Small factories, integrators and teaching labs need a bench robot for sorting and light assembly. They order it from a catalogue and set it up themselves. The product is a four-axis SCARA robot arm with its controller built in. Benches are crowded, so nothing but the robot and its cables may stand there. Users work close beside it. A raised load must not sink when power fails, and one person must be able to free the tool axis by hand.

The robot works indoors at 5 to 40 °C in ordinary workshop dust, in shifts. It is screwed to the bench with M8 screws, and users fit their own grippers, compressed air and signals at the arm. ISO 10218-1 applies, with a two-channel stop circuit.

The maker is a small machine builder that assembles by hand. Tooling for the whole robot may cost 60,000 euros.

| Target or limit | Value |
|---|---|
| Yearly volume | 800 |
| Factory cost | 5,000 euros at most |
| Reach | 600 mm |
| Vertical stroke | 200 mm, down to within 20 mm of the bench |
| Payload | 6 kg at most, 2 kg in normal work |
| Downward pressing force | 100 N |
| Cycle with 2 kg (25 mm up, 300 mm across, 25 mm down, and back) | 0.5 s |
| Repeatability | ±0.05 mm |
| Swing about the column | ±120° at least |
| Tool interface | ISO 9409-1-40-4-M6 |
| Hose along the tool axis | 10 mm |
| Supply | single-phase 230 V, 800 W |
| Fixed body in plan, without plugs | 350 × 200 mm |
| Height | 850 mm |
| Mass | 30 kg |

# The design

**What the cycle asks of the two arm joints**

The shoulder and elbow axes are vertical, so weight bends the arm but doesn't load the motors. Acceleration sizes them. I split the reach into 325 and 275 mm. Stretched out with 6 kg, the arm has an estimated 4.6 kg m² about the shoulder. With 2 kg it is 4.6 − 4 × 0.6² = 3.2 kg m².

The worst cycle moves 300 mm at full reach on the shoulder alone: 0.5 rad in about 0.2 s. That takes 4 × 0.5/0.2² = 50 rad/s², or 160 N m. A size 25 strain wave reducer gives 178 N m peak. At 80:1 and about 75% efficiency, a 200 W motor with three times its rated 0.64 N m gives only 115 N m. So the shoulder gets a 400 W motor, which at 5,000 rpm turns the arm at 375°/s.

The elbow carries about 0.77 kg m². A second 400 W motor with a size 20, 50:1 reducer gives 73 N m peak, hence 73/0.77 = 95 rad/s², and 600°/s.

A planetary gearhead would cost less. But 3 arcminutes of play at 600 mm is 0.5 mm, ten times the repeatability limit.

**Where the controller can sit**

A cabinet is ruled out. The boards, 24 V supply and fan need a box 285 × 158 × 192 mm. Under the shoulder, the same volume would lift the arm by about 120 mm even if it filled the whole 350 × 200 mm plan, and the tool's lowest point would rise from 7 to about 130 mm above the bench.

I put the box above the shoulder, on a neck behind it. The inner arm then swings through a 65 mm slot. It is 56 mm deep, with 3 mm below it and 6 mm above the casting.

The neck must let the arm pass. A square neck as wide as the base would touch the arm at 119°. Less 11.6° for the end stop, that leaves 107°, short of the target. A wedge with a 54 mm nose allows ±126°.

**Getting power past two turning joints**

Leads through the joints would need hollow motors and reducers. The bundle is 23 mm across, while the catalogue motor has a solid 14 mm shaft. The cost limit decides for plain units and an outside conduit. It arches from the housing to a fitting above the elbow, with a swivel at each end. The span grows only from 300 to 340 mm over the whole swing.

Each motor has its drive board nearby. If all drives sat in the housing, the three outer motors would send eight motor, encoder and brake leads through the conduit. Now it holds six lines: DC bus, drive signals, user signals, earth and two 4 mm air lines. The elbow motor stands in the outer arm on the elbow axis, where it adds little inertia, and the inner arm holds no lead.

**One shaft that lifts and turns**

A separate screw and spline would need a second guide and a link between them. I use one bought 20 mm shaft with both ball tracks and a 20 mm lead. Its 14 mm bore passes the hose.

- **Lift:** a 200 W motor drives the screw nut through a 20:30 belt. Thrust is 0.64 × 1.5 × 2π/0.02 × 0.85 = 256 N, against 100 N pressing and 67 N for shaft and payload. Speed is 5,000/1.5 × 20/60 = 1,100 mm/s.
- **Roll:** a 100 W motor drives the spline nut at 14.6:1, giving 0.32 × 14.6 × 0.9 = 4.2 N m. In one stage, a 16-tooth 3 mm pulley would need a partner of 234 teeth, 223 mm across in a 125 mm arm. Two belts in series, 16:72 and 16:52, fit.

Both axes need brakes. The lift brake holds 0.6 × 1.5 × 2π/0.02 = 280 N. If only the screw nut were held, the load would turn the shaft and screw it down with 67 × 0.02/2π = 0.2 N m. The roll motor's brake holds 4.7 N m. A button on the arm frees both brakes.

**Where the tooling money goes**

The base, housing, inner arm and outer chassis are hollow, with bosses and seats in many places. Milled from solid, the inner arm alone would start as a 450 × 129 × 56 mm block of 8.8 kg. Dies for four such castings don't suit 800 a year or the budget. I sand cast them in A356 and mill the seats. This asks for draft of about 1° outside, fillets, and walls of 5 mm or so.

The arm's large cover and the small one under its nose are PC-ABS mouldings, and most of the tooling money goes there. Panels and motor plates are laser-cut sheet. The adapters and the pulleys on both nuts are turned from 6061. The tool flange and upper collar are 303 stainless steel.

Motors, reducers, the screw spline, belts, bearings, brake, fans, line filter, 24 V supply and connectors are catalogue parts.

**Catching a runaway arm**

At full speed with 6 kg the shoulder carries ½ × 4.6 × 6.54² ≈ 98 J. A steel block on the reducer meets one of two nylon pads in the arm at 126.5°. The arm would touch the neck at about 137.6°, which leaves 50 × 11.1 × π/180 = 9.7 mm at the pads' 50 mm radius. By estimate a pad crushes 4 mm at 28 kN. It is then replaced and the reducer checked. A stop 6° later would leave only about 0.5 mm beyond the crushed pad.

The elbow's 42 J go into a hard urethane bumper round a steel post. By estimate it yields 7 mm at up to 14 kN. The lift runs onto urethane sleeves 3 mm beyond each end of its stroke.

**Supply, stopping and heat**

A plain rectifier has a power factor near 0.55, so 800 W draws 800/(230 × 0.55) = 6.3 A, or 7 A when the mains is 10% low, through a 10 A fuse. The motors' ratings add up to 1,100 W, so the controller limits their joint demand.

In a stop the drives first brake the arm. At the shoulder this takes 98/178 = 0.55 rad or 32°, and 2 × 0.55/6.54 = 0.17 s; resistors alone might let it run on by an estimated 70°. After 0.2 s, timed in each of the two stop channels separately, each channel opens one mains relay, and either one drops the brakes. The shoulder and elbow motors are then braked through resistors.

One fan draws air in through slots at the back of the base, up through the neck and out at the back of the housing. Another draws air into the outer arm. Workshop dust can short live boards, so both intakes have a wire mesh filter, which is brushed clean from outside. The roll and lift plates stay bare, so that they earth the drives and lead heat into the chassis.

**Assembly and service**

1. Build the shoulder motor, adapter, reducer, stop ring and top plate on the bench, and lower them into the base as one unit.
2. Screw on the inner arm from above and close its cap, before the housing covers it.
3. Fit the housing, with its electronics rack, from inside the neck. Close the base with the floor plate, which carries the shoulder's drive.
4. Fill the outer arm. The lift motor plate slides 7.5 mm toward the shaft, so that shaft and nut can be lowered through the slack belt.
5. Join the outer arm to the inner arm from below, then fit the user panel, conduit and cover.

For service, the cover lifts past the user panel, which stays on its posts, but remains threaded on the conduit until one end of that is undone. Both housing sides come off with six screws each. The belts are tensioned in slots.

**Check against the brief**

- Reach 600 mm and stroke 200 mm: met. The tool face travels from 207 to 7 mm above the bench.
- Swing: met, ±126°. When both joints fold the same way, the controller cuts the elbow from 145° to as little as 95°, to keep the outer arm off the housing and its plugs.
- Payload 6 kg and pressing 100 N: the drives and brakes give enough. Deflection and bearing life are to be tested, and reducer and screw life in shifts worked out.
- Cycle 0.5 s: missed at full reach in steady work, where the reducer's rated 70 N m allow about 0.7 s. Single cycles there, and steady work closer in, are to be tested. Does the buyer need 0.5 s there all shift? That takes a larger shoulder reducer and motor. The elbow's rated 33 N m has to be checked for it too. With someone in reach the cycle is missed everywhere, as 300 mm in 0.2 s is 1,500 mm/s, against a usual slow speed of 250 mm/s.
- Repeatability: to be tested.
- Tool interface: met, four M6 on a 40 mm circle round a 25 mm recess. Hose: met, 14 mm bore.
- M8 screws: met, 9 mm holes in the foot. Air and signals at the arm: met, two 4 mm lines and a 15-way socket.
- Load held without power: met by calculation while the lift and roll belts are whole, 280 N against 67 N. Since a broken belt drops it, the controller must count the belts' running hours and block work past their life, which is to be tested. That counter isn't in the model yet. The run-on of a load that is moving down when power fails has to be worked out.
- Tool axis freed by hand: met in a stop, by the button. It lets up to 67 N fall, so a label must say to hold the tool first. Missed after a power failure, as the brakes need 24 V to open. The button needs its own 24 V battery for the brakes' 2 × 7 = 14 W. Its place, its charging and a feed past the unpowered drives have to be worked out.
- Supply: 230 V met; the 800 W limit depends on the controller and is to be tested.
- Plan: met, 296 × 170 mm. Height: met, about 740 mm at the conduit's crown.
- Mass: estimated at 25 kg, to be weighed.
- Cost and tooling: not costed; parts, assembly hours and tools must be priced before release.
- Users close beside it: missed until presence, speed and force are monitored.
- ISO 10218-1: missed until there is a protective stop input apart from the stop button's; the standard's other clauses have to be checked.
- Two-channel stop: socket and lead are drawn, and one mains relay per channel is planned; the circuit and its performance level have to be worked out. The button plugs in at the back and must be mounted off the bench.
- Dust, and the temperature at 40 °C in outer arm, base and housing: to be tested.

These weak spots stay open. Shoulder and elbow have no holding brakes. When the mains or a drive fails, the shoulder may run on by an estimated 70° from full speed. If its drive fails in a stop, the delay can add 375 × 0.2 = 75°. No stop then keeps a folded outer arm off the housing; one has to be designed. With someone in reach, found by a presence sensor mounted off the bench, monitored limits on speed and force must apply, as even a slow arm can squeeze with 178/0.6 = 297 N. A two-channel input for the sensor and a second measurement of speed and torque have to be worked out. Three motors and their drives share one cover and one 35 mm fan; their heat must be calculated, and the fan enlarged if it falls short.

Open points, not yet in the model that follows:

- Holding up release: presence sensor with monitored speed and force limits, protective stop input, brake battery, belt-hour counter, label at the brake button, stop for the folded outer arm.
- Larger shoulder drive: after the buyer's answer.

design.py (build123d, millimetres) builds the pieces and their assembly, and ends with product, the parts list, where each made piece names the folder of its shop programs. Its other words: bodies: what moves as one, the first standing still; joins: how the copies of a body hold; joints: a tree, each at 0 in the pose drawn; stops: copies that meet at the end of a range; couples: gears, screws, belts and cables; cables: drawn only; order: each copy with the way it comes from, and how far; show: about six seconds of the product at work; stands: false if it is held, hung or bolted down; mounted: what a wall, door or bench holds; yearly: how many are made in a year; spec: the ratings, loads, sizes and flows of such a product; drives: what moves each axis; tools: tool points with their payload; unit: two parts of one bought reducer or screw. Part 1 of 5:

FILE: design.py
"""Four-axis SCARA with its controller built in: 600 mm reach, 200 mm stroke, 6 kg."""

import functools
from dataclasses import dataclass
from math import asin, atan2, cos, degrees, hypot, pi, radians, sin, sqrt, tan

from build123d import *


UP = (Align.CENTER, Align.CENTER, Align.MIN)
DOWN = (Align.CENTER, Align.CENTER, Align.MAX)
TOP, BOTTOM, REAR, NEAR, FAR = (0, 0, 1), (0, 0, -1), (1, 0, 0), (0, -1, 0), (0, 1, 0)
PITCH = {3: 0.5, 4: 0.7, 5: 0.8, 6: 1, 8: 1.25}  # ISO 262 coarse threads
CLEAR = {3: 3.4, 4: 4.5, 5: 5.5, 6: 6.6, 8: 9}  # ISO 273 clearance holes
SINK_M4, SINK_M6 = 9, 13.5  # take the ISO 10642 heads
LEAD_IN = 0.5
PILOT_PLAY, PRESS, BEARING_PRESS = 0.03, 0.02, 0.01
DRAFT, POCKET_DRAFT, CAST_FILLET = 1.1, 2, 3
SLOPE = tan(radians(DRAFT))
CLINCH = {3: (4.2, 6.3, 1.5), 4: (5.4, 7.9, 2)}  # self-clinching nuts: hole, body, height
THIN, RACK_T, PANEL_T, SIDE_T, PLATE_T, BOARD_T = 1.52, 2.28, 4.76, 3.42, 4.76, 1.6  # stock sheet


def polar(r, angle, x=0, y=0):
    return (x + r * cos(radians(angle)), y + r * sin(radians(angle)))


def ring(r, count, first=0, x=0):
    """Places on a bolt circle."""
    return [polar(r, first + 360 * k / count, x) for k in range(count)]


def both(*places):
    """Each place and its mirror image across the centre line."""
    return [(x, side * y) for x, y in places for side in (1, -1)]


def grid(xs, ys):
    return [(x, y) for x in xs for y in ys]


@dataclass(frozen=True)
class Holes:
    """A pattern of like holes in one face."""

    out: tuple  # the way out of that face
    level: float  # where the face lies on that axis
    places: list  # the two other coordinates, in the order x, y, z
    d: float
    depth: float
    kind: str = "drilled"  # or "tapped", "reamed"
    through: bool = False
    counterbore: tuple = ()  # diameter, depth
    countersink: float = 0

    def mouths(self, above=0):
        axis = [abs(v) for v in self.out].index(1)
        return [(*p[:axis], self.level + above * self.out[axis], *p[axis:]) for p in self.places]

    def seats(self, above=0):
        """Where screws or pins stand, so far above the face."""
        return [Plane(mouth, z_dir=self.out).location for mouth in self.mouths(above)]

    @property
    def core(self):
        return self.d - PITCH[self.d]

    @property
    def drilled_depth(self):
        return self.depth + (3 * PITCH[self.d] if self.kind == "tapped" and not self.through else 0)


# Axes. The shoulder stands at the origin; angles count from the arm stretched out toward -x.
LINK_1, LINK_2 = 325, 275
SHOULDER_POSE, ELBOW_POSE = -20, 46
SHOULDER_RANGE, ELBOW_RANGE, ROLL_RANGE = 126, 150, 360
STROKE, OVERTRAVEL, LEAD = 200, 3, 20


@dataclass(frozen=True)
class Motor:
    """AC servo motor with an IEC-style square flange."""

    watts: int
    side: float
    length: float
    flange: float
    pilot: float
    bolt_circle: float
    bolts: int
    shaft: float
    shaft_length: float
    grams: int
    brake: float = 0  # length of a built-in holding brake

    @property
    def holes(self):
        return ring(self.bolt_circle / 2, self.bolts, 45)


@dataclass(frozen=True)
class Reducer:
    """Cup-type strain wave unit with its own crossed roller bearing."""

    size: int
    ratio: int
    flange: float
    flange_t: float
    bolt_circle: float
    bolts: int
    first_bolt: float
    pilot: float
    body: float
    length: float
    hub: float
    hub_circle: float
    hub_thread: int
    grams: int

    @property
    def holes(self):
        return ring(self.bolt_circle / 2, self.bolts, self.first_bolt)


ARM_MOTOR = Motor(400, 60, 91, 6, 50, 70, 4, 14, 30, 1250)
LIFT_MOTOR = Motor(200, 60, 73, 6, 50, 70, 4, 14, 30, 850)
ROLL_MOTOR = Motor(100, 40, 102, 5, 30, 46, 2, 8, 25, 640, 34)  # braked, or a hanging load would screw the quill down
MOTOR_PILOT_H, ENCODER_L, LEAD_BLOCK = 2.5, 20, 10
KEY_W, KEY_L, KEY_PROUD = 5, 12, 2  # DIN 6885 for a 14 shaft
SHOULDER_GEAR = Reducer(25, 80, 107, 10, 96, 8, 22.5, 67, 86, 36, 63, 42, 8, 1500)
ELBOW_GEAR = Reducer(20, 50, 93, 8, 82, 6, 0, 56, 72, 34, 50, 32, 6, 980)
GEAR_PILOT_H, HUB_PILOT_H, GEAR_SEAT_T = 4, 2, 12
GEAR_RING_CORD, OUTPUT_RING, FACE_GROOVE = 1.5, 18, (2.1, 1.15)  # O-rings in the flange and the output face; width and depth of their grooves

# Motor adapters, one for each reducer; z = 0 is the face that bears on the top plate or the chassis
ADAPTER_T, SPIGOT_H = 12, 7
SEAL_D, SEAL_W, SEAL_Z, SHAFT_HOLE = 25, 7, -6, 17  # DIN 3760 shaft seal 14 x 25 x 7
GREASE_ROOM = 40
SPIGOT_CORD, GROOVE_W, GROOVE_DEPTH, GROOVE_Z = 2, 2.65, 1.55, 2
ADAPTER_MOTOR_TAPS = Holes(BOTTOM, -ADAPTER_T, ARM_MOTOR.holes, 4, 7, "tapped")
SHOULDER_ADAPTER_TAPS = Holes(BOTTOM, -ADAPTER_T, SHOULDER_GEAR.holes, 5, ADAPTER_T, "tapped", True)
ELBOW_ADAPTER_HOLES = Holes(BOTTOM, -ADAPTER_T, ELBOW_GEAR.holes, CLEAR[5], ADAPTER_T, through=True)
POSTS, POST_THREAD, POST_HEX, POST_STUD = grid((-36, 36), (-10.5, 10.5)), 6, 10, 10  # pillars of the user panel
ELBOW_ADAPTER_TAPS = Holes(BOTTOM, -ADAPTER_T, POSTS, POST_THREAD, ADAPTER_T, "tapped", True)

# Base, in the product's own frame
DECK_Z, NECK_Z = 215, 280
BASE_R, COLUMN_R, LIP_Z, FLARE_Z = 83, 65, 191, 135
BASE_WALL, BASE_BACK_WALL, BASE_EDGE = 5, 8, 5
FOOT_T, FOOT_FRONT, FOOT_REAR, FOOT_HALF, FOOT_CORNER = 11, -66, 179, 85, 8
BACK_LOW, BACK_HIGH, STEP_LOW, STEP_HIGH, STEP_R = 178, 200, 163, 200, 20
SCOOP = [(25, 0), (25, 56), (12, 116), (-17, 159), (-50, 186)]  # the edge of the scoop in each side, as x, z
SCOOP_BLEND = 12
SEAM_X, SEAM_GAP, NECK_X, NECK_NOSE, NECK_SIDE, NECK_BLEND = 99, 1, 101, 27, 162, 10
SEAT_Z = DECK_Z - GEAR_SEAT_T
FLOOR_TOP, CEILING_Z, DECK_T, NECK_FLANGE_T = 12, 186, 8, 12
HATCH_X, HATCH_L, HATCH_W, HATCH_LEDGE, HATCH_DEPTH, HATCH_CORNER = 62, 184, 90, 12, 5, 20
NECK_WINDOW_X, NECK_WINDOW_L, NECK_WINDOW_W = 156, 56, 52
INLET_SEAT_X, INLET_Z, INLET_W, INLET_H, INLET_LEDGE = 175, 70, 108, 116, 11
BOLT_Y, BOLT_XS, BOLT_SEAT_R, BOLT_SEAT_DEPTH = 75, (-11, 127, 143), 9, 1.5
FOOT_BOLTS = Holes(BOTTOM, 0, grid(BOLT_XS, (-BOLT_Y, BOLT_Y)), CLEAR[8], FOOT_T, through=True)
FOOT_DOWELS = Holes(BOTTOM, 0, both((9, BOLT_Y)), 6, FOOT_T, "reamed", True)
HATCH_TAPS = Holes(BOTTOM, HATCH_DEPTH, both((-12, 51), (HATCH_X, 51), (136, 51)), 4, FLOOR_TOP - HATCH_DEPTH, "tapped", True)
PLATE_SCREW_R = 74
PLATE_SCREWS = both(polar(PLATE_SCREW_R, 162), polar(PLATE_SCREW_R, 126), (0, PLATE_SCREW_R), (86, PLATE_SCREW_R))
PLATE_DOWELS = both((79, 30))
SEAT_TAPS = Holes(TOP, SEAT_Z, PLATE_SCREWS, 6, 12, "tapped")
SEAT_DOWELS = Holes(TOP, SEAT_Z, PLATE_DOWELS, 5 - PRESS, 8, "reamed")
NECK_SCREWS, NECK_PINS = both((116, 22), (140, 35)), both((178, 56))
NECK_HOLES = Holes(TOP, NECK_Z, NECK_SCREWS, CLEAR[6], NECK_FLANGE_T, through=True)
NECK_DOWELS = Holes(TOP, NECK_Z, NECK_PINS, 5 - PRESS, NECK_FLANGE_T, "reamed", True)
INLET_SCREWS = grid((-48, 48), (INLET_Z - 50, INLET_Z + 50))
INLET_TAPS = Holes(REAR, INLET_SEAT_X, INLET_SCREWS, 4, INLET_SEAT_X - BACK_LOW + BASE_BACK_WALL + 1.5, "tapped", True)

# Top plate; z = 0 is its underside
PLATE_EDGE = 1.5
PLATE_HOLES = Holes(TOP, GEAR_SEAT_T, PLATE_SCREWS, CLEAR[6], GEAR_SEAT_T, through=True, counterbore=(11, 6.5))
PLATE_PIN_HOLES = Holes(TOP, GEAR_SEAT_T, PLATE_DOWELS, 5.02, GEAR_SEAT_T, "reamed", True)
PLATE_JACK_TAPS = Holes(TOP, GEAR_SEAT_T, both((78, 58)), 4, GEAR_SEAT_T, "tapped", True)  # for screws that lift the plate off its dowels
PLATE_GEAR_HOLES = Holes(TOP, GEAR_SEAT_T, SHOULDER_GEAR.holes, CLEAR[5], GEAR_SEAT_T, through=True)

# End stops. Each is met half a degree beyond its range, and takes the arm's energy at full speed with 6 kg.
STOP_BEYOND, STOP_CORNER = 0.5, 2
# Shoulder, 98 J: a lug cast in the arm backs two nylon pads, each screwed into a pocket of the roof. A block on a steel ring crushes one by 4 mm at about 28 kN, before the arm reaches the neck;
# the pad is then renewed and the reducer checked. The ring is piloted on the reducer and held by all eight of its screws, of class 12.9; z = 0 lies on the reducer's flange.
STOP_RING_D, STOP_RING_T, STOP_LIP_H, STOP_LIP_GAP, STOP_BLOCK_H = 112, 9, 9, 0.25, 23
STOP_TAPER, STOP_TAPER_Z = 1, STOP_RING_T + 2  # from that height the block's outside leans in, with the arm's cast skirt
STOP_NOTCH_W, STOP_NOTCH_DEPTH = 9.5, 5  # the screws' heads lie below the pads
STOP_PAD, STOP_PAD_R, STOP_PAD_GAP, STOP_PAD_ANGLE = (12, 16, 26), 50, 1, 26  # width, length and height; where its middle lies as it meets the block
SHOULDER_BLOCK = (SHOULDER_GEAR.body / 2, STOP_RING_D / 2, STOP_PAD_ANGLE, STOP_PAD[1] / 2)  # inner and outer radius, half the arc, and how far each end is set back from it
SHOULDER_STOP_HOLES = Holes(TOP, STOP_RING_T - STOP_NOTCH_DEPTH, SHOULDER_GEAR.holes, CLEAR[5], STOP_RING_T - STOP_NOTCH_DEPTH, through=True)
STOP_PAD_TAP = Holes(TOP, STOP_PAD[2], [(0, 0)], 4, 15, "tapped")
LUG_ANGLE, LUG_STOCK, PAD_SEAT_R, PAD_SEAT_PLAY = 180 - SHOULDER_RANGE - STOP_BEYOND - STOP_PAD_ANGLE, 2.5, 6, 0.3  # the pads' seats are milled
SHOULDER_LUG, SHOULDER_LUG_H = (45, 63, LUG_ANGLE, STOP_PAD[1] / 2 - LUG_STOCK), 23
# Elbow, 42 J: a lug cast under the chassis squeezes one end of a hard urethane bumper by 7 mm, at up to 14 kN, against a steel post whose foot is let into the inner arm.
BUMPER, BUMPER_H, BUMPER_END = (55, 74, 19), 9.5, 15  # inner and outer radius and half the arc
ELBOW_LUG, ELBOW_LUG_H = (*BUMPER[:2], 180 - ELBOW_RANGE - STOP_BEYOND - BUMPER[2]), 10
STOP_FOOT_X, STOP_FOOT_L, STOP_FOOT_W, STOP_FOOT_T, STOP_FOOT_PLAY = 63, 40, 16, 8, 0.06
ELBOW_STOP_TAPS = Holes(TOP, 0, both((STOP_FOOT_X, (STOP_FOOT_L - STOP_FOOT_W) / 2)), 6, STOP_FOOT_T, "tapped", True)

# Inner arm; x runs from shoulder to elbow, z = 0 is its underside
ARM_Z, ARM_H = 218, 56
SHOULDER_R, ELBOW_R, BEAM_HALF, WAIST_R, ARM_EDGE, ARM_LOW_EDGE = 64.5, 60, 48, 60, 2, 1
CREASE, CREASE_FROM, CREASE_TO, CREASE_Z, CREASE_KNEE_R = 2.5, 97, 281, 45, 80
ARM_WALL, ARM_RIB, ARM_RIBS, POCKET_FROM, POCKET_HALF, POCKET_CORNER = 6, 7, (125, 200), 68, 37, 6
SHOULDER_FACE = DECK_Z + SHOULDER_GEAR.length - ARM_Z
CHASSIS_Z = 285
ELBOW_FACE = CHASSIS_Z - ELBOW_GEAR.length - ARM_Z
WEB_T, SKIRT_R, SKIRT_H, HUB_PAD_R, TOP_WELL_R, ELBOW_ROOM_R, LOW_WELL_R = 12, 59, 41, 37.5, 33, 40, 42
HUB_FACE_D = 74  # the face round each hub seat is milled, as it runs close to the reducer's fixed ring
STOP_PAD_Z = DECK_Z + SHOULDER_GEAR.flange_t + STOP_RING_T + STOP_PAD_GAP - ARM_Z
CAP_R, CAP_DEPTH, LID_HALF, LID_R, LID_CLEAR_R, LID_DEPTH, LID_GAP = 59, 1.5, 40, 52, 64.5, 3.5, 0.4
SHOULDER_HUB_HOLES = Holes(TOP, SHOULDER_FACE + WEB_T, ring(SHOULDER_GEAR.hub_circle / 2, 8), CLEAR[8], WEB_T, through=True)
ELBOW_HUB_HOLES = Holes(BOTTOM, ELBOW_FACE - WEB_T, ring(ELBOW_GEAR.hub_circle / 2, 8, x=LINK_1), CLEAR[6], WEB_T, through=True)
CAP_TAPS = Holes(TOP, ARM_H - CAP_DEPTH, ring(54.5, 4, 45), 3, 6, "tapped")
PAD_SCREW_HOLES = Holes(TOP, CAP_TAPS.level, both(polar(STOP_PAD_R, LUG_ANGLE)), CLEAR[4], CAP_TAPS.level - STOP_PAD_Z - STOP_PAD[2], through=True, countersink=SINK_M4)  # under the cap
LID_TAPS = Holes(BOTTOM, LID_DEPTH, grid(ARM_RIBS, (-30, 30)) + both(polar(47, 45, LINK_1)), 3, 6, "tapped")
STOP_SEAT, STOP_SEAT_T = (34, 52), 18  # the roof is thicker under the elbow stop
ELBOW_STOP_HOLES = Holes(BOTTOM, ARM_H - STOP_SEAT_T, [(LINK_1 - x, y) for x, y in ELBOW_STOP_TAPS.places], CLEAR[6], STOP_SEAT_T - STOP_FOOT_T, through=True, counterbore=(11, 1))


FLANK_ANGLE = 6  # of a belt groove, ISO 13050


@dataclass(frozen=True)
class Pulley:
    """Toothed pulley for an HTD belt."""

    pitch: int
    teeth: int

    @property
    def pitch_r(self):
        return self.pitch * self.teeth / (2 * pi)

    @property
    def r(self):
        return self.pitch_r - {3: 0.38, 5: 0.57}[self.pitch]  # ISO 13050 pitch line offset

    @property
    def groove(self):
        """Root radius, depth and tip radius of the ISO 13050 groove."""
        return {3: (0.91, 1.28, 0.3), 5: (1.62, 2.2, 0.48)}[self.pitch]

    @property
    def flank(self):
        """The +y side of the groove that lies on the x axis: the root's centre, both ends of the flank, the tip's centre and its end on the rim."""
        root_r, depth, tip_r = self.groove
        root = (self.r - depth + root_r, 0)
        foot = polar(root_r, 90 + FLANK_ANGLE, *root)
        aside = root_r + tip_r - root[0] * sin(radians(FLANK_ANGLE))
        head = polar(sqrt((self.r - tip_r) ** 2 - aside**2) - root[0] * cos(radians(FLANK_ANGLE)), FLANK_ANGLE, *foot)
        tip = polar(tip_r, 90 + FLANK_ANGLE, *head)
        return root, foot, head, tip, tuple(v * self.r / (self.r - tip_r) for v in tip)


def centres(small, large, belt):
    """Distance between two pulleys on a belt of that pitch length."""
    free = belt - pi * (small.pitch_r + large.pitch_r)
    span = free / 2
    for _ in range(20):
        lean = asin((large.pitch_r - small.pitch_r) / span)
        span = (free - 2 * lean * (large.pitch_r - small.pitch_r)) / (2 * cos(lean))
    return span


# Belt drives in the outer arm; x runs from elbow to quill, z = 0 is the underside of the chassis
LIFT_SMALL, LIFT_LARGE, LIFT_BELT = Pulley(5, 20), Pulley(5, 30), 385
FIRST_SMALL, FIRST_LARGE, FIRST_BELT = Pulley(3, 16), Pulley(3, 72), 363
SECOND_SMALL, SECOND_LARGE, SECOND_BELT = Pulley(5, 16), Pulley(5, 52), 340  # six teeth of the pinion are in mesh
LIFT_X = LINK_2 - centres(LIFT_SMALL, LIFT_LARGE, LIFT_BELT)
IDLER_X = LINK_2 - centres(SECOND_SMALL, SECOND_LARGE, SECOND_BELT)
ROLL_X = IDLER_X - centres(FIRST_SMALL, FIRST_LARGE, FIRST_BELT)
FIRST_Z, SECOND_Z, LIFT_Z = 9.5, 22, 47.5  # undersides of the toothed faces
FIRST_FACE, SECOND_FACE, LIFT_FACE = 11, 12.5, 11.5
FIRST_W, SECOND_W, LIFT_W, BELT_BACK, RIM_T = 9, 12, 10, 1.5, 1

# Ball screw spline 20 x 20 and its two rotary nuts
QUILL_D, QUILL_BORE, QUILL_L, QUILL_Z = 20, 14, 420, 158
FLAT_DEPTH, FLAT_Z, FLAT_L = 1, 12, 10
CIRCLIP_T, CIRCLIP_W, CIRCLIP_GROOVE = 1.2, 2.6, (19, 1.3)  # DIN 471 ring behind the stop collar; diameter and width of its groove
SPLINE_L, HELIX_Z, HELIX_TURNS, RACE_R, RACE_DEPTH, HELIX_DEPTH = 330, 120, 14, 1.5, 0.8, 0.5
NUT_D, NUT_FLANGE_T, NUT_NOSE, NUT_NOSE_H = 43.5, 6, 28, 6
SPLINE_RING, SPLINE_FLANGE, SPLINE_RING_H, SPLINE_NUT_L, SPLINE_NUT_TOP = 56, 72, 15, 63, 38
SCREW_RING, SCREW_FLANGE, SCREW_NUT_L, SCREW_NUT_Z = 48, 64, 48, LIFT_Z + LIFT_FACE + RIM_T
SPLINE_BOLTS, SPLINE_PULLEY_BOLTS = ring(32, 6, 30), ring(17, 6)
SCREW_BOLTS, SCREW_PULLEY_BOLTS = ring(28, 6, 30), ring(15.5, 6)
BUFFER_D, PULLEY_BORE, LOW_BUFFER_L, NUT_TAP_DEPTH = 36, 22, 18, 11

# Chassis of the outer arm
CHASSIS_H, CHASSIS_R, NOSE_R, NOSE_X, CHASSIS_EDGE = 61, 62.5, 59, 281, 4
CHASSIS_WALL, CHASSIS_FLOOR, ELBOW_PAD_R, PAD_H = 5, 7, 49, 3
ROLL_POST_H, CARRIER_POST_H, POST_R, SERVICE_HOLE = 29, 38, 6.5, 20
FLUTE_XS, FLUTE_SCREW_IN = (18, 223), 6.5
BRIDGE_SCREWS, BRIDGE_PINS = both((242, 45), (316, 32.5)), both((254, 48.5))


def half_width(x):
    """Of the chassis at its rim."""
    return CHASSIS_R - (CHASSIS_R - NOSE_R) * x / NOSE_X


COVER_SCREWS = both(*[(x, half_width(x) - FLUTE_SCREW_IN) for x in FLUTE_XS])
ROLL_PLATE_TAPS = Holes(TOP, ROLL_POST_H, both((43, 38), (118, 44)), 4, 9, "tapped")
CARRIER_TAPS = Holes(TOP, CARRIER_POST_H, both((IDLER_X, 45)), 5, 10, "tapped")
LIFT_PLATE_TAPS = Holes(TOP, CHASSIS_H, both((138, 46), (170, 46)), 4, 9, "tapped")
BRIDGE_TAPS = Holes(TOP, CHASSIS_H, BRIDGE_SCREWS, 5, 12, "tapped")
BRIDGE_DOWELS = Holes(TOP, CHASSIS_H, BRIDGE_PINS, 4 - PRESS, 8, "reamed")
COVER_TAPS = Holes(TOP, CHASSIS_H, COVER_SCREWS, 3, 7, "tapped")
ELBOW_GEAR_HOLES = Holes(BOTTOM, 0, ELBOW_GEAR.holes, CLEAR[5], GEAR_SEAT_T, through=True)
SPLINE_TAPS = Holes(BOTTOM, 0, [(LINK_2 + x, y) for x, y in SPLINE_BOLTS], 4, CHASSIS_FLOOR, "tapped", True)
NUT_COVER_SCREWS = both(polar(41.5, 72), (-52, 19))
NUT_COVER_TAPS = Holes(BOTTOM, 0, [(LINK_2 + x, y) for x, y in NUT_COVER_SCREWS], 3, CHASSIS_FLOOR, "tapped", True)
ACCESSORY_TAPS = Holes(BOTTOM, 0, grid((140, 160), (-35, 35)), 4, CHASSIS_FLOOR, "tapped", True)  # for a camera or valves; a screw that is too long passes outside the first roll belt
LUG_BOSS, LUG_BOSS_X = (26, 22), 58  # runs out of the elbow's pad, and backs the stop lug
IDLER_ROOM = 78  # milled between the carrier's posts, for the flange of the countershaft's pulley
LAND_IN, LAND_H = 1, 10  # the rim's outline is milled for the cover's band


@dataclass(frozen=True)
class Fan:
    side: float
    t: float
    pitch: float
    hole: float

    def holes(self, x=0, y=0):
        return grid(*[(middle - self.pitch / 2, middle + self.pitch / 2) for middle in (x, y)])


# A fan on the floor of the chassis draws air in from below through a wire mesh filter, which is brushed clean from outside; the air passes the drives and motors and leaves round the quill.
ARM_FAN, ARM_FAN_AT, FAN_FILTER_T, FAN_MESH_T = Fan(35, 10, 29, 3.2), (80, 33), 1, 0.3
ARM_FAN_TAPS = Holes(TOP, CHASSIS_FLOOR, ARM_FAN.holes(*ARM_FAN_AT), 3, CHASSIS_FLOOR, "tapped", True)
ARM_FAN_INTAKE = Holes(BOTTOM, 0, [polar(12, 60 * k, *ARM_FAN_AT) for k in range(6)], 9, CHASSIS_FLOOR, through=True)

# Bridge for the screw nut, about the quill; z = 0 is its underside
BRIDGE_T, BRIDGE_R, BRIDGE_EAR = 10, 36, 6.5
BRIDGE_HOLES = Holes(TOP, BRIDGE_T, [(x - LINK_2, y) for x, y in BRIDGE_SCREWS], CLEAR[5], BRIDGE_T, through=True)
BRIDGE_PIN_HOLES = Holes(TOP, BRIDGE_T, [(x - LINK_2, y) for x, y in BRIDGE_PINS], 4.02, BRIDGE_T, "reamed", True)
BRIDGE_NUT_TAPS = Holes(TOP, BRIDGE_T, SCREW_BOLTS, 4, BRIDGE_T, "tapped", True)

# Countershaft and its sliding carrier
BEARING_BORE, BEARING_D, BEARING_W, BEARING_SHOULDER, BEARING_STEP = 10, 22, 6, 19, 12  # 6900
CARRIER_T, CARRIER_H, CARRIER_BOSS, CARRIER_W, CARRIER_L, SLOT_TRAVEL = 7, 17, 28, 20, 105, 4
PINION_RIM, PINION_RELIEF, SHAFT_SHORT = 28, 1.1, 0.3
IDLER_HUB, IDLER_SEAT = 31, SECOND_Z - FIRST_Z  # the large pulley's hub is the pinion's lower flange
SHAFT_TOP = CARRIER_POST_H + CARRIER_H - SHAFT_SHORT - SECOND_Z
SHAFT_END_THREAD = 2  # in diameters
IDLER_SET_TURNS, IDLER_SET_Z, IDLER_SET_L, IDLER_RECESS = (0, 90), 7, 8, (13, 28, 3)  # two M4 set screws lock the large pulley on flats; its recess, as two radii and a depth

# Nut pulleys and the lift motor's pulley; z = 0 is the underside of the teeth
SPLINE_HUB, SPLINE_WEB_T, SPLINE_PILOT_H, SPLINE_HOLLOW = 54, 5, 8, 66
SPLINE_RIM, SPLINE_RIM_T = 86, 3  # the belt lies on this flange
SPLINE_WEB_Z = SPLINE_NUT_TOP - SECOND_Z
SPLINE_PULLEY_HOLES = Holes(TOP, SPLINE_WEB_Z + SPLINE_WEB_T, SPLINE_PULLEY_BOLTS, CLEAR[4], SPLINE_WEB_T, through=True, countersink=SINK_M4)
SCREW_PULLEY_RIM, SCREW_PULLEY_SPIGOT, SCREW_PULLEY_SPIGOT_H = 52, 25, 2
SCREW_PULLEY_HOLES = Holes(BOTTOM, 0, SCREW_PULLEY_BOLTS, CLEAR[4], LIFT_FACE + RIM_T, through=True)
BELT_FLANGE_D, BELT_FLANGE_T = 50, 3.04  # a disc of stock sheet under the screw pulley
LIFT_SLACK = 7.5  # the lift plate slides so far toward the quill; after 6.2 the belt's teeth pass over that disc
BELT_FLANGE_HOLES = Holes(BOTTOM, 0, SCREW_PULLEY_BOLTS, CLEAR[4], BELT_FLANGE_T, through=True, countersink=SINK_M4)
LIFT_RIM, LIFT_HUB, LIFT_HUB_L, BRAKE_SQUARE, BRAKE_SQUARE_L = 35, 24, 22.5, 20, 10
LIFT_SET_SCREW = Holes(REAR, LIFT_HUB / 2, [(0, -5)], 4, (LIFT_HUB - LIFT_MOTOR.shaft) / 2 + 1, "tapped", True)
BRAKE_SPACER_L, BRAKE_D, BRAKE_L, BRAKE_FLANGE_T, BRAKE_EAR_W = 18, 54, 20, 4, 10


@dataclass(frozen=True)
class Series:
    """A family of keyed headers with their plugs."""

    name: str
    rating: str
    pitch: float
    rows: int
    ends: float  # width beyond the outer pins
    depth: float
    header: float
    mated: float


MICRO_FIT, MINI_FIT = Series("Micro-Fit 3.0", "600 V 8.5 A", 3, 2, 6.65, 7.4, 10, 18), Series("Mini-Fit Jr", "600 V 13 A", 4.2, 2, 5.4, 9.6, 12.8, 24)
VH, XH, GH = Series("JST VH", "250 V 10 A", 3.96, 1, 5.8, 9.7, 9.7, 17), Series("JST XH", "250 V 3 A", 2.5, 1, 4.9, 5.8, 7, 10), Series("JST GH", "50 V 1 A", 1.25, 1, 4.5, 4.2, 4, 7)
PH = Series("JST PH", "100 V 2 A", 2, 1, 3.9, 4.5, 6, 8)
# Mains is on VH, the DC bus and the motors on Mini-Fit, and low voltage on the rest. Within reach of a lead, no two circuits share a plug.
PLUG_KINDS = {"Mains plug": (VH, 4), "Supply plug": (VH, 3), "Switched mains plug": (VH, 5), "Bus plug": (MINI_FIT, 2), "Motor plug": (MINI_FIT, 4), "Resistor plug": (MINI_FIT, 6), "Rectifier plug": (MINI_FIT, 4),
              "Two way plug": (MICRO_FIT, 2), "Four way plug": (MICRO_FIT, 4), "Signal plug": (MICRO_FIT, 8), "User plug": (MICRO_FIT, 10), "Input and output plug": (MICRO_FIT, 12),
              "Overheat plug": (XH, 2), "Fan plug": (XH, 3), "Network plug": (XH, 4), "Relay plug": (XH, 8), "Monitor plug": (PH, 2), "Encoder plug": (GH, 6)}  # series, ways
PLUG_PEG, PLUG_PEGS = 3, {"Bus plug": [(0, 6.6)], "Motor plug": [(0, 6.6)], "Two way plug": [(0, 4.6)], "Signal plug": [(-2.35, 4.6), (2.35, 4.6)]}  # of lying headers: across, and in from the mouth
MINI_FIT_PIN, MINI_FIT_ROWS, VH_PIN = 1.8, (13.9, 19.4), 1.7  # holes of the thick pins, and the rows of a lying Mini-Fit header

# Drive module: heat sink, board and power stage; the board lies toward -y. All that is live keeps 3 mm from the sink.
SINK_W, SINK_BASE, FIN_H, FIN_T, FINS, SINK_RAIL, SINK_STAND = 62, 3.5, 9.5, 2, 7, 7, 5.5
SINK_STEP, SINK_CORNER, PAD = (10, 0.9), 0.4, (18, 33, 2)  # the step under the power module, and the soft insulating pad on it, which is squeezed by 0.5 +-0.3
SINK_SCREW_X, SINK_SCREW_Y = (SINK_W - SINK_RAIL) / 2, 2.5
SINK_FOOT_TAPS = Holes(BOTTOM, 0, [(-SINK_SCREW_X, SINK_SCREW_Y), (SINK_SCREW_X, SINK_SCREW_Y)], 4, 8, "tapped")
DRIVE_LIFT, SINK_SHORT = 2, 26  # the sink ends well below the pins of the plugs
DRIVE_PLUGS = {"bus": (-26, "Bus plug"), "motor": (-16, "Motor plug"), "brake": (-3, "Two way plug"), "signal": (10, "Signal plug"), "encoder": (24.8, "Encoder plug")}  # x, kind


@dataclass(frozen=True)
class Drive:
    """A drive either works a holding brake or, being taller, has a dynamic brake."""

    top: float
    holding_brake: bool

    @property
    def size(self):
        return SINK_W, self.top - DRIVE_LIFT

    @property
    def centre(self):
        return 0, (self.top + DRIVE_LIFT) / 2

    @property
    def sink_h(self):
        return self.top - SINK_SHORT

    @property
    def taps(self):
        return Holes(NEAR, -SINK_STAND, grid((0.5 - SINK_SCREW_X, SINK_SCREW_X - 0.5), (16, self.sink_h - 5)), 3, 7, "tapped")

    @property
    def plugs(self):
        return {role: plug for role, plug in DRIVE_PLUGS.items() if self.holding_brake or role != "brake"}


MAIN_DRIVE, QUILL_DRIVE = Drive(106, False), Drive(72, True)  # shoulder and elbow; roll and lift
IPM, IPM_AT = (12, 29, 3.1), (-12, 31)  # SOP-23 power module and its place on the board
SIDE_DRIVE = (80, 44)  # where the elbow and roll drives stand
LIFT_DRIVE_X, BASE_DRIVE_X = 199, 56

# Motor plates, in the frame of the chassis
PLATE_HALF, PLATE_CORNER, PILOT_GAP = 53.5, 3, 0.3
ROLL_PLATE = [(33.5, 31), (33.5, 45.5), (45, PLATE_HALF), (126, PLATE_HALF), (126, 34), (107, 34), (107, 0), (52, 0), (52, 26)]  # half of it
LIFT_PLATE = [(113, 0), (113, 32), (123, 32), (123, PLATE_HALF), (179, PLATE_HALF), (179, 35), (210, 35), (210, 0)]  # half of it
ROLL_MOTOR_TAPS = Holes(TOP, PLATE_T, [(ROLL_X + x, y) for x, y in ROLL_MOTOR.holes], 4, PLATE_T, "tapped", True)
SIDE_DRIVE_SCREWS = both(*[(SIDE_DRIVE[0] + x, SIDE_DRIVE[1] + y) for x, y in SINK_FOOT_TAPS.places])
ROLL_PLATE_SINKS = Holes(BOTTOM, 0, SIDE_DRIVE_SCREWS, CLEAR[4], PLATE_T, through=True, countersink=SINK_M4)
LIFT_PLATE_SINKS = Holes(BOTTOM, 0, both((LIFT_DRIVE_X + SINK_SCREW_Y, SINK_SCREW_X)), CLEAR[4], PLATE_T, through=True, countersink=SINK_M4)
LIFT_EARTH_TAPS = Holes(TOP, PLATE_T, both((154, 45)), 4, PLATE_T, "tapped", True)
TIE_BASE, TIE_BASE_T, TIE_H, TIE_EYE, TIE_W, TIE_T = 12.5, 3, 6, 3.2, 2.5, 1  # mounts for the long leads in the outer arm, each with its cable tie
GROMMET_AT = (LIFT_X, -LIFT_MOTOR.side / 2 - TIE_H)  # the brake's lead rises through the lift plate, clear of the belts, before its contacts go into the plug
GROMMET_HOLE, GROMMET_D, GROMMET_BORE, GROMMET_LIP, GROMMET_BARB = 6.4, 9.5, 2.4, 2, 0.4
LIFT_MOTOR_BOLTS = [(LIFT_X + x, y) for x, y in LIFT_MOTOR.holes]

# Cover of the outer arm; z = 0 is the rim of the chassis
COVER_WALL, COVER_IN, COVER_EDGE, BAND_OUT, BAND_DROP = 2.5, 0.5, 8, 3, 9
BAND_GAP, COVER_HOLE = 1, 3.8  # round the milled land, and for the M3 screws: both take up the moulding's scatter
ROOF = [(-70, 119.5), (204, 112), (346, 14)]  # the roof's middle line, as x, z
ROOF_KNEE_R = 110
FLUTE_R, FLUTE_OUT, FLUTE_BLEND = 14, 2.5, 4
TURRET_R, TURRET_H, TURRET_DRAFT, TURRET_BLEND, CROWN_R, CROWN_H = 27, 99, 2.5, 1.5, 24, 113
BLISTER_Z, BLISTER_FROM, BLISTER_R, BLISTER_OUT, BLISTER_FADE = 18, 256, 8, 2, 2.3
PLATFORM_RIM, PLATFORM_DRAFT, PLATFORM_EDGE, PLATFORM_BLEND = 2.5, 8, 0.8, 1.5
WINDOW_GAP, WINDOW_DEPTH = 0.8, 12  # the cover lifts off past the user panel, which stays on its posts
LOW_POST_L, HIGH_POST_L = 100, 53
POST_RING = (6.2, 8.2)  # a steel ring in each hole of the arm board takes the posts' load
ARM_BOARD_Z = GEAR_SEAT_T + ADAPTER_T + LOW_POST_L
PANEL_Z = ARM_BOARD_Z + BOARD_T + HIGH_POST_L
PLATFORM_H = PANEL_Z + PANEL_T - CHASSIS_H

# User panel: round behind the conduit, and stepping in to a narrow nose for the lamp
PANEL_R, PANEL_REAR_X, PANEL_STEP, PANEL_NOSE_HALF, PANEL_TIP = 42, -3.5, (90, 96), 16, 121  # the step slants from the first x to the second
PANEL_STEP_R, PANEL_THROAT_R, PANEL_TIP_R = 10, 10, 12
LAMP_X, BUTTON_X, DSUB_X, AIR_PORTS = 110, 87, 65, both((40, 32))
AIR_PORT_TURN = 12  # the elbows under the panel look toward the conduit
LAMP_HOLE, AIR_HOLE, DSUB_CUTOUT, DSUB_PITCH = 16.2, 12.2, (11, 29), 33.3  # IEC 60807-3 shell size A
CONDUIT_D, CONDUIT_HOLE, ARCH_Z, ARCH_SIDE_R, ARCH_TOP_R = 43, 34, 529, 240, 134
FLANGE_D, FLANGE_T, THIN_FLANGE_T, FLANGE_EDGE, FITTING_THREAD, FITTING_PITCH = 82, 10, 4, 1.5, 40, 1.5
FLANGE_HUB = 46  # passes through the user panel
FITTING_NECK, FITTING_NECK_H, FITTING_D, FITTING_H = 50, 12, 54, 48
LANES, LANE_D, INSERT_Z, INSERT_T, INSERT_SQUEEZE = ring(9, 5) + [(0, 0)], (5, 4, 4, 4, 4, 2.5), 4, 8, 0.75  # the six leads in the conduit and the insert that grips them
FLANGE_SCREWS = ring(33, 4, 45)
FLANGE_HOLES = Holes(TOP, FLANGE_T, FLANGE_SCREWS, CLEAR[4], FLANGE_T, through=True, countersink=SINK_M4)
THIN_FLANGE_HOLES = Holes(TOP, THIN_FLANGE_T, FLANGE_SCREWS, CLEAR[4], THIN_FLANGE_T, through=True, countersink=SINK_M4)
PANEL_POST_HOLES = Holes(TOP, PANEL_T, POSTS, CLEAR[POST_THREAD], PANEL_T, through=True, countersink=SINK_M6)
PANEL_NUT_HOLES = Holes(BOTTOM, 0, FLANGE_SCREWS, CLINCH[4][0], PANEL_T, through=True)
PANEL_STUD_HOLE = Holes(BOTTOM, 0, [(0, -33)], 4, PANEL_T, "reamed", True)  # earth point
PANEL_DSUB_TAPS = Holes(TOP, PANEL_T, both((DSUB_X, DSUB_PITCH / 2)), 3, PANEL_T, "tapped", True)
ARM_BOARD, ARM_BOARD_MIDDLE, ARM_BOARD_HOLE = (90, 69), (3, -3.5), 8.4
ARM_PLUGS = {"roll bus": (-16.5, 22, "Bus plug"), "bus in": (-5.5, 22, "Bus plug"), "lift bus": (5.5, 22, "Bus plug"), "elbow bus": (16.5, 22, "Bus plug"),
             "signal in": (-10, 4, "Signal plug"), "elbow signal": (-10, -9, "Signal plug"), "roll signal": (-10, -22, "Signal plug"), "lift signal": (11, -22, "Signal plug"),
             "user in": (11, 4, "User plug"), "user out": (11, -9, "User plug"), "panel": (29, -24, "Four way plug"), "fan": (41, -24, "Fan plug")}  # x, y, kind

# Nut cover under the nose, about the quill; z = 0 is its rim
NUT_COVER = [(47, 0), (46.8, -4), (33, -16), (23.6, -26), (23, -46)]  # its outline, as r, z
NUT_COVER_WALL, NUT_COVER_BLEND = 2.2, 14
TAIL_R, TAIL_END_R, TAIL_L, TAIL_H, TAIL_EDGE, TAIL_DRAFT = 36, 19, 74, 12, 5, 5
WELL_D, WELL_WALL, WELL_FLOOR = 6.4, 1.5, 2

# Stop collar and tool flange
COLLAR_D, COLLAR_T, COLLAR_Z = 38, 10, 564
TOOL_D, TOOL_T, TOOL_HUB, TOOL_H, TOOL_Z, TOOL_NECK, TOOL_NECK_H = 50, 10, 36, 32, 151, 30, 4
TOOL_CIRCLE, TOOL_RECESS, TOOL_RECESS_DEPTH = 40, 25, 4  # ISO 9409-1-40-4-M6: four M6, a 25 H7 recess and a 6 H7 pin hole
SLIT, CLAMP_SEAT, CLAMP_X, TOOL_SCREW_Z = 1.5, 4.5, 13.7, 23  # the screw's head lies within the collar
TOOL_SLIT_Z = TOOL_T + TOOL_NECK_H - SLIT  # a cross slit frees the clamp, so that the tool face stays whole
TOOL_TAPS = Holes(BOTTOM, 0, ring(TOOL_CIRCLE / 2, 4, 45), 6, TOOL_T, "tapped", True)
TOOL_PIN_HOLE = Holes(BOTTOM, 0, [(-TOOL_CIRCLE / 2, 0)], 6, TOOL_T, "reamed", True)
TOOL_SET_SCREW = Holes(FAR, TOOL_HUB / 2, [(0, TOOL_SCREW_Z)], 4, (TOOL_HUB - QUILL_D) / 2 + 1, "tapped", True)
LIFT_HIGH = CHASSIS_Z + SPLINE_NUT_TOP - SPLINE_NUT_L - LOW_BUFFER_L - TOOL_Z - TOOL_H  # where the quill meets its buffers
LIFT_LOW = LIFT_HIGH - STROKE - 2 * OVERTRAVEL
HIGH_BUFFER_L = COLLAR_Z + LIFT_LOW - CHASSIS_Z - SCREW_NUT_Z - SCREW_NUT_L

# Controller housing; z = 0 is its underside
HOUSING_FRONT, HOUSING_H, ROOF_R, BROW_R, HEEL_R = -85, 192, 400, 26, 8
HOUSING_HALF, BEVEL_Y, BEVEL_FRONT, BEVEL_TOP, BEVEL_BLEND, SIDE_BROW_R = 79 - SIDE_T, 62, 17.5, 2.5, 5, 12
HOUSING_WALL, HOUSING_FLOOR, HOUSING_BACK_WALL, LIP_T, LIP_W, BOSS_R, BOSS_L = 4.5, 6, 8, 7, 13, 6.5, 17
CONDUIT_X, CONDUIT_SEAT = -25, HOUSING_H - 2.5
SIDE_SCREWS = [(-53.5, 6.5), (49.5, 6.5), (189, 6.5), (-53.5, 159.5), (49.5, 180), (189, 134)]
SIDE_TAPS = [Holes(way, way[1] * HOUSING_HALF, SIDE_SCREWS, 4, 10, "tapped") for way in (NEAR, FAR)]
SIDE_EDGE, STYLE_W, STYLE_DEPTH, STYLE_R = 1, 3.175, 1.5, 75
SIDE_STUD_AT, WELD_STUD_L, WELD_STUD_FOOT = (-20, 36), 10, (5, 0.8)  # an ISO 13918 earth stud is welded inside each side panel; its lug bears on a washer round the stud's foot
STYLE_LINE = [(-75, 30), (-5, 30), (149, 107), (205, 107)]
NECK_PAD_X, NECK_PAD_L, NECK_PAD_W, NECK_PAD_H = 128, 42, 88, 12
NECK_TAPS = Holes(BOTTOM, 0, NECK_SCREWS, 6, NECK_PAD_H, "tapped", True)
HOUSING_PIN_HOLES = Holes(BOTTOM, 0, NECK_PINS, 5.02, HOUSING_FLOOR, "reamed", True)
RACK_SCREWS = [(x, 15) for x in (-25, 30, 85)]
RACK_SINKS = Holes(BOTTOM, 0, RACK_SCREWS, CLEAR[4], HOUSING_FLOOR, through=True, countersink=SINK_M4)
ROOF_TAPS = Holes(TOP, CONDUIT_SEAT, [(CONDUIT_X + x, y) for x, y in FLANGE_SCREWS], 4, 8, "tapped", True)
ROOF_PAD_R, ROOF_PAD_Z = 44, CONDUIT_SEAT - ROOF_TAPS.depth
SIGNAL_SEAT_X, SIGNAL_Z, SIGNAL_W, SIGNAL_H, SIGNAL_LEDGE = 197, 66, 140, 112, 10
SIGNAL_SCREWS = grid((-65, 65), (SIGNAL_Z - 46, SIGNAL_Z + 46))
SIGNAL_TAPS = Holes(REAR, SIGNAL_SEAT_X, SIGNAL_SCREWS, 3, SIGNAL_SEAT_X - BACK_HIGH + HOUSING_BACK_WALL, "tapped", True)

# Rear panels and floor plate
PANEL_GAP, PANEL_CORNER = 0.4, 7
SOCKETS, SOCKET_HOLE = [(-47, z) for z in (35, 65, 95)], 16.2  # y, z on the housing; IEC 61076-2 M12 sockets
SOCKET_KEYS = {"Input and output socket": (45,), "Stop socket": (45, 135), "Network socket": (45, 225)}  # A, B and D coding
AIR_INLETS = [(-18, 38), (-18, 94)]
FAN, FAN_AT = Fan(50, 15, 40, 3), (28, 78)
FAN_SCREWS = FAN.holes(*FAN_AT)
VENT_W, VENT_PITCH, FAN_VENTS = 3.5, 6, (24, 30, 42, 46, 42, 30, 24)
INTAKE_AT, INTAKE_VENTS = (0, 92), (76,) * 7
INTAKE_FILTER, INTAKE_RIM = (82, 46), 3  # a wire mesh behind the slots, brushed clean from outside, and the width of its frame
MAINS_AT, MAINS_HOLE, MAINS_PITCH = (-24, 40), 24.4, 25
MAINS_SCREWS = grid((MAINS_AT[0] - MAINS_PITCH / 2, MAINS_AT[0] + MAINS_PITCH / 2), (MAINS_AT[1] - MAINS_PITCH / 2, MAINS_AT[1] + MAINS_PITCH / 2))
MAINS_NUT_HOLES = Holes(BOTTOM, 0, MAINS_SCREWS, CLINCH[3][0], THIN, through=True)
INLET_STUD_HOLE = Holes(BOTTOM, 0, [(26, MAINS_AT[1])], 4, THIN, "reamed", True)  # earth point
SIGNAL_STUD_HOLE = Holes(BOTTOM, 0, [(38, 34)], 4, THIN, "reamed", True)  # earth point
FILTER_X, FILTER, RESISTOR_X, RESISTOR, EAR_Y, LUG_T, FLOOR_EARTHS = 88, (35, 60, 29), 122, (22, 60, 16), 37, 1.2, grid((144,), (8, -8, 26))
FLOOR_SINKS = Holes(BOTTOM, 0, HATCH_TAPS.places + both((BASE_DRIVE_X + SINK_SCREW_Y, SINK_SCREW_X)), CLEAR[4], PLATE_T, through=True, countersink=SINK_M4)
FLOOR_TAPS = Holes(TOP, PLATE_T, both((FILTER_X, EAR_Y), (RESISTOR_X, EAR_Y)) + FLOOR_EARTHS, 4, PLATE_T, "tapped", True)

# Electronics rack in the middle of the housing; places on it are x, z of the housing
RACK_FRONT, RACK_REAR, RACK_TOP, RACK_STEP, RACK_FOOT, RACK_BEND = -40, 166, 128, (100, 28), 24, 2.3
STANDOFF_L, STANDOFF_D = 10, 4.2
CONTROL_BOARD, CONTROL_AT, BOARD_INSET, BOARD_CORNER, BOARD_HOLE = (120, 96), (106, 79), 5, 2, 3.2
POWER_AT, RELAY_BOARD, RELAY_MIDDLE, POWER_BOARD, POWER_MIDDLE = (78, 79), (70, 96), (-45, 0), (88, 96), (36, 0)  # relay and power board stand side by side, about one origin
SUPPLY, SUPPLY_AT, SUPPLY_PITCH = (82, 99, 30), (3, 76), 55
SUPPLY_SCREWS = [(SUPPLY_AT[0], SUPPLY_AT[1] + s * SUPPLY_PITCH / 2) for s in (-1, 1)]
RACK_EARTH_HOLES = Holes(FAR, RACK_T, [(80, 19), (-22, 104)], 4, RACK_T, "reamed", True)
RACK_BOND_HOLES = Holes(FAR, RACK_T, [(x, 19) for x in (5, 58, 35)], 4, RACK_T, "reamed", True)  # earth points for the far, the signal and the near panel
RECTIFIER, RECTIFIER_T, RECTIFIER_AT = 28.5, 7.8, (-22, 66)
RECTIFIER_HOLE = Holes(FAR, RACK_T, [RECTIFIER_AT], 4, RACK_T, "reamed", True)

CONTROL_PLUGS = {"supply": (-44, 40, "Two way plug"), "arm": (-27, 40, "Signal plug"), "relay": (-2, 40, "Relay plug"), "fan": (20, 40, "Fan plug"), "stop": (38, 40, "Four way plug"),
                 "network": (33, 22, "Network plug", 90), "user": (52, -2, "User plug", 90), "io": (52, -25, "Input and output plug", 90), "shoulder": (0, -40, "Signal plug")}  # x, y on the board, kind, turn
CELL_AT, CELL_PEGS = (-37, -27), 17  # holder of the backup cell on the control board
RELAY_PLUGS = {"mains": (-58, -39, "Mains plug"), "supply": (-30, -39, "Supply plug"), "rectifier": (-16, 1, "Switched mains plug", 90), "relay": (-53, 42, "Relay plug"),
               "overheat": (-32, 42, "Overheat plug"), "monitor": (-16, 34, "Monitor plug")}
POWER_PLUGS = {"rectifier": (-0.5, -2, "Rectifier plug"), "shoulder": (5, -28, "Bus plug"), "arm": (59, 36, "Bus plug"), "resistor": (42, 37, "Resistor plug"), "monitor": (-3, 25, "Monitor plug")}


def corners(board, middle=(0, 0)):
    """Mounting holes of a rack board."""
    return grid(*[(centre + BOARD_INSET - size / 2, centre + size / 2 - BOARD_INSET) for size, centre in zip(board, middle)])


CONTROL_HOLES, RELAY_HOLES, POWER_HOLES = corners(CONTROL_BOARD), corners(RELAY_BOARD, RELAY_MIDDLE), corners(POWER_BOARD, POWER_MIDDLE)
CONTROL_STANDOFFS = [(CONTROL_AT[0] + x, CONTROL_AT[1] + y) for x, y in CONTROL_HOLES]
POWER_STANDOFFS = [(POWER_AT[0] - x, POWER_AT[1] + y) for x, y in RELAY_HOLES + POWER_HOLES]


# ---------------------------------------------------------------- features that many pieces share
def add_holes(*patterns):
    """Cuts hole patterns in the part being built. Threads are plain, at their major diameter."""
    for holes in patterns:
        with Locations(*holes.seats()):
            Cylinder(holes.d / 2, holes.depth, align=DOWN, mode=Mode.SUBTRACT)
            if holes.drilled_depth > holes.depth:
                Cylinder(holes.core / 2, holes.drilled_depth, align=DOWN, mode=Mode.SUBTRACT)
            if holes.counterbore:
                Cylinder(holes.counterbore[0] / 2, holes.counterbore[1], align=DOWN, mode=Mode.SUBTRACT)
            if holes.countersink:
                Cone(0, holes.countersink / 2, holes.countersink / 2, align=DOWN, mode=Mode.SUBTRACT)


def add_bore(x, z, out, d, depth):
    """A pilot bore with its lead-in."""
    with Locations(Plane((x, 0, z), z_dir=out)):
        Cylinder(d / 2, depth, align=DOWN, mode=Mode.SUBTRACT)
        Cone(d / 2, d / 2 + LEAD_IN, LEAD_IN, align=DOWN, mode=Mode.SUBTRACT)


def add_turned(section, mode=Mode.ADD):
    """Revolves a half section, given as (r, z), about z."""
    with BuildSketch(Plane.XZ, mode=Mode.PRIVATE) as half:
        Polygon(*section, align=None)
    revolve(half.sketch, axis=Axis.Z, mode=mode)


def add_round(d, z0, z1, places=((0, 0),), mode=Mode.ADD):
    with Locations(*[(x, y, z0) for x, y in places]):
        Cylinder(d / 2, z1 - z0, align=UP, mode=mode)


def add_teeth(pulley, z, face):
    """Cuts the belt grooves in a blank of the pulley's outside diameter."""
    _, foot, head, _, rim = pulley.flank
    with BuildSketch(mode=Mode.PRIVATE) as groove:
        with BuildLine():
            ThreePointArc(foot, (pulley.r - pulley.groove[1], 0), (foot[0], -foot[1]))
            for side in (1, -1):
                flank = Line((foot[0], side * foot[1]), (head[0], side * head[1]))
                tip = TangentArc(flank @ 1, (rim[0], side * rim[1]), tangent=flank % 1)
                Polyline(tip @ 1, (pulley.r + 1, side * rim[1]), (pulley.r + 1, 0))
        make_face()
    with BuildSketch(Plane.XY.offset(z), mode=Mode.PRIVATE) as grooves:
        with PolarLocations(0, pulley.teeth):
            add(groove.sketch)
    extrude(grooves.sketch, amount=face, dir=TOP, mode=Mode.SUBTRACT)


def flared(depth, draft=POCKET_DRAFT):
    return depth * tan(radians(draft))


def link_outline(r0, r1, length, z=0):
    """Two circles on the x axis and the tangents between them."""
    lean = 90 - degrees(asin((r0 - r1) / length))
    with BuildSketch(Plane.XY.offset(z)) as outline:
        with BuildLine():
            ThreePointArc(polar(r0, lean), (-r0, 0), polar(r0, -lean))
            Line(polar(r0, -lean), polar(r1, -lean, length))
            ThreePointArc(polar(r1, -lean, length), (length + r1, 0), polar(r1, lean, length))
            Line(polar(r1, lean, length), polar(r0, lean))
        make_face()
    return outline.sketch


def rounded_box(plane, centre, width, height, radius):
    with BuildSketch(plane) as outline:
        with Locations(centre):
            RectangleRounded(width, height, radius)
    return outline.sketch


def counter_clockwise(points):
    area = sum(a[0] * b[1] - a[1] * b[0] for a, b in zip(points, [*points[1:], points[0]]))
    return points if area > 0 else points[::-1]


def symmetric(half):
    """The whole outline from the half that lies toward +y."""
    first = next(k for k, p in enumerate(half) if p[1] == 0 and half[(k + 1) % len(half)][1] > 0)
    side = [p for p in half[first:] + half[:first] if p[1] > 0]
    return counter_clockwise(side + [(x, -y) for x, y in reversed(side)])


# ---------------------------------------------------------------- base
def base_back(wall=0):
    """All that lies behind the stepped back of the base, on the +y side."""
    low, high = BACK_LOW - wall, BACK_HIGH - wall
    with BuildPart() as behind:
        with BuildSketch(Plane.XZ) as side:
            Polygon((low, -1), (high + 50, -1), (high + 50, NECK_Z + 1), (high, NECK_Z + 1), (high, STEP_HIGH + wall / 3), (low, STEP_LOW + wall / 3), align=None)
            fillet(side.vertices().filter_by_position(Axis.Y, 1, NECK_Z), STEP_R)
        extrude(amount=2 * BASE_R, dir=(-SLOPE, 1, 0))
    return behind.part


def base_flank(wall, top):
    """The +y half of the body: round in front, leaning in toward the foot, and scooped back to the column."""
    r, column = BASE_R - wall, COLUMN_R - wall
    with BuildPart() as flank:
        with BuildSketch(Plane.YZ, mode=Mode.PRIVATE) as section:
            Polygon((0, 0), (column + 0.5, 0), (r, LIP_Z), (r, top - r * SLOPE / 2), (0, top + r * SLOPE / 2), align=None)
        revolve(section.sketch, axis=Axis.Z, revolution_arc=90)
        extrude(section.sketch, amount=BACK_HIGH + 5)
        with BuildSketch(Plane.XZ.offset(-r - 1)):
            with BuildLine():
                edge = Spline(*[(x + wall + SCOOP_BLEND / 3, z) for x, z in SCOOP])
                Polyline(edge @ 1, (-2 * BASE_R, SCOOP[-1][1]), (-2 * BASE_R, 0), edge @ 0)
            make_face()
        extrude(amount=2 * BASE_R, dir=(-SCOOP_BLEND, COLUMN_R - BASE_R, 0), mode=Mode.SUBTRACT)
    return flank.part


def neck_outline(z, wall=0):
    """The +y half of the wedge that the inner arm swings past."""
    slant = wall * tan(radians(22.5))
    with BuildSketch(Plane.XY.offset(z)) as wedge:
        Polygon((NECK_X + wall, 0), (BACK_HIGH + 5, 0), (BACK_HIGH + 5, BASE_R - wall), (NECK_SIDE + slant, BASE_R - wall), (NECK_X + wall + NECK_NOSE * SLOPE, NECK_NOSE - slant), align=None)
        fillet(wedge.vertices().filter_by_position(Axis.Y, 1, BASE_R).filter_by_position(Axis.X, 0, BACK_LOW), NECK_BLEND - wall)
    return wedge.sketch


@functools.cache
def base_skin():
    with BuildPart() as skin:
        add(base_flank(0, DECK_Z))
        with BuildSketch(Plane.YZ):
            with BuildLine():
                Polyline((BASE_R - 0.5, SCOOP[-1][1]), (BASE_R - 0.5, LIP_Z), (0, LIP_Z), (0, 0), (COLUMN_R, 0), (COLUMN_R, FLARE_Z))
                TangentArc((COLUMN_R, FLARE_Z), (BASE_R - 0.5, SCOOP[-1][1]), tangent=(0, 1))
            make_face()
        revolve(axis=Axis.Z, revolution_arc=90)
        Box(SCOOP[0][0] + SCOOP_BLEND, COLUMN_R, LIP_Z, align=Align.MIN)
        extrude(neck_outline(DECK_Z - 2), amount=NECK_Z - DECK_Z + 2)
        add(base_back(), mode=Mode.SUBTRACT)
        fillet([e for e in skin.edges() if e.bounding_box().min.X > BACK_LOW - 5 and e.bounding_box().min.Y > COLUMN_R and e.bounding_box().size.Z > 1], BASE_EDGE)
        with BuildPart() as foot:
            with BuildSketch(Plane.YZ.offset(FOOT_FRONT)):
                Polygon((0, 0), (FOOT_HALF, 0), (FOOT_HALF, FOOT_T - FOOT_HALF * SLOPE), (0, FOOT_T), align=None)
            extrude(amount=FOOT_REAR - FOOT_FRONT)
            fillet(foot.edges().filter_by(Axis.Z).group_by(Axis.Y)[-1], FOOT_CORNER)
            with BuildSketch(Plane((0, 0, FOOT_T - BOLT_SEAT_DEPTH), x_dir=(1, 0, 0), z_dir=(0, SLOPE, 1))):
                for first, last in ((BOLT_XS[0], BOLT_XS[0]), BOLT_XS[1:]):
                    with Locations(((first + last) / 2, BOLT_Y + BOLT_SEAT_R + 1)):
                        RectangleRounded(last - first + 2 * BOLT_SEAT_R, 4 * BOLT_SEAT_R, BOLT_SEAT_R - 1)
            extrude(amount=FOOT_T, mode=Mode.SUBTRACT)
        with Locations((SEAM_X, 0, SEAT_Z)):
            Box(2 * BACK_HIGH, 2 * BASE_R, 2 * GEAR_SEAT_T, align=(Align.MAX, Align.MIN, Align.MIN), mode=Mode.SUBTRACT)
        mirror(about=Plane.XZ)
    return skin.part


def hatch_outline(z, grow=0):
    return rounded_box(Plane.XY.offset(z), (HATCH_X, 0), HATCH_L + 2 * grow, HATCH_W + 2 * grow, HATCH_CORNER + grow)


def neck_window(z):
    return rounded_box(Plane.XY.offset(z), (NECK_WINDOW_X, 0), NECK_WINDOW_L, NECK_WINDOW_W, 12)


def inlet_outline(x, grow=0):
    return rounded_box(Plane.YZ.offset(x), (0, INLET_Z), INLET_W + 2 * grow, INLET_H + 2 * grow, PANEL_CORNER + max(grow, 0))


@functools.cache
def base_room():
    """What the core leaves free: body, motor well and neck."""
    column = COLUMN_R - BASE_WALL
    with BuildPart() as room:
        add(base_flank(BASE_WALL, DECK_Z - DECK_T))
        with Locations((NECK_X + BASE_WALL, 0, CEILING_Z)):
            Box(2 * BACK_HIGH, 2 * BASE_R, NECK_Z, align=(Align.MAX, Align.MIN, Align.MIN), mode=Mode.SUBTRACT)
        Box(SCOOP[0][0] + BASE_WALL + SCOOP_BLEND, column, CEILING_Z, align=Align.MIN)
        extrude(neck_outline(DECK_Z - DECK_T - 2, BASE_WALL), amount=NECK_Z - NECK_FLANGE_T - DECK_Z + DECK_T + 2)
        add(base_back(BASE_BACK_WALL), mode=Mode.SUBTRACT)
        mirror(about=Plane.XZ)
        add_round(2 * column, 0, SEAT_Z)
        split(bisect_by=Plane.XY.offset(FLOOR_TOP))
        back = room.edges().filter_by_position(Axis.X, BACK_LOW - BASE_BACK_WALL - BASE_EDGE, BACK_HIGH)
        fillet([e for e in back if abs(e.center().Y) > column and e.bounding_box().size.Z > 1], CAST_FILLET)
        ceiling = [e for e in room.edges().filter_by(GeomType.LINE).filter_by_position(Axis.Z, CEILING_Z - 0.1, CEILING_Z + 0.1) if abs(e.center().Y) > COLUMN_R]
        fillet([*room.edges().group_by(Axis.Z)[0], *ceiling, *room.edges().group_by(Axis.Z)[-1]], CAST_FILLET - 1)
    return room.part
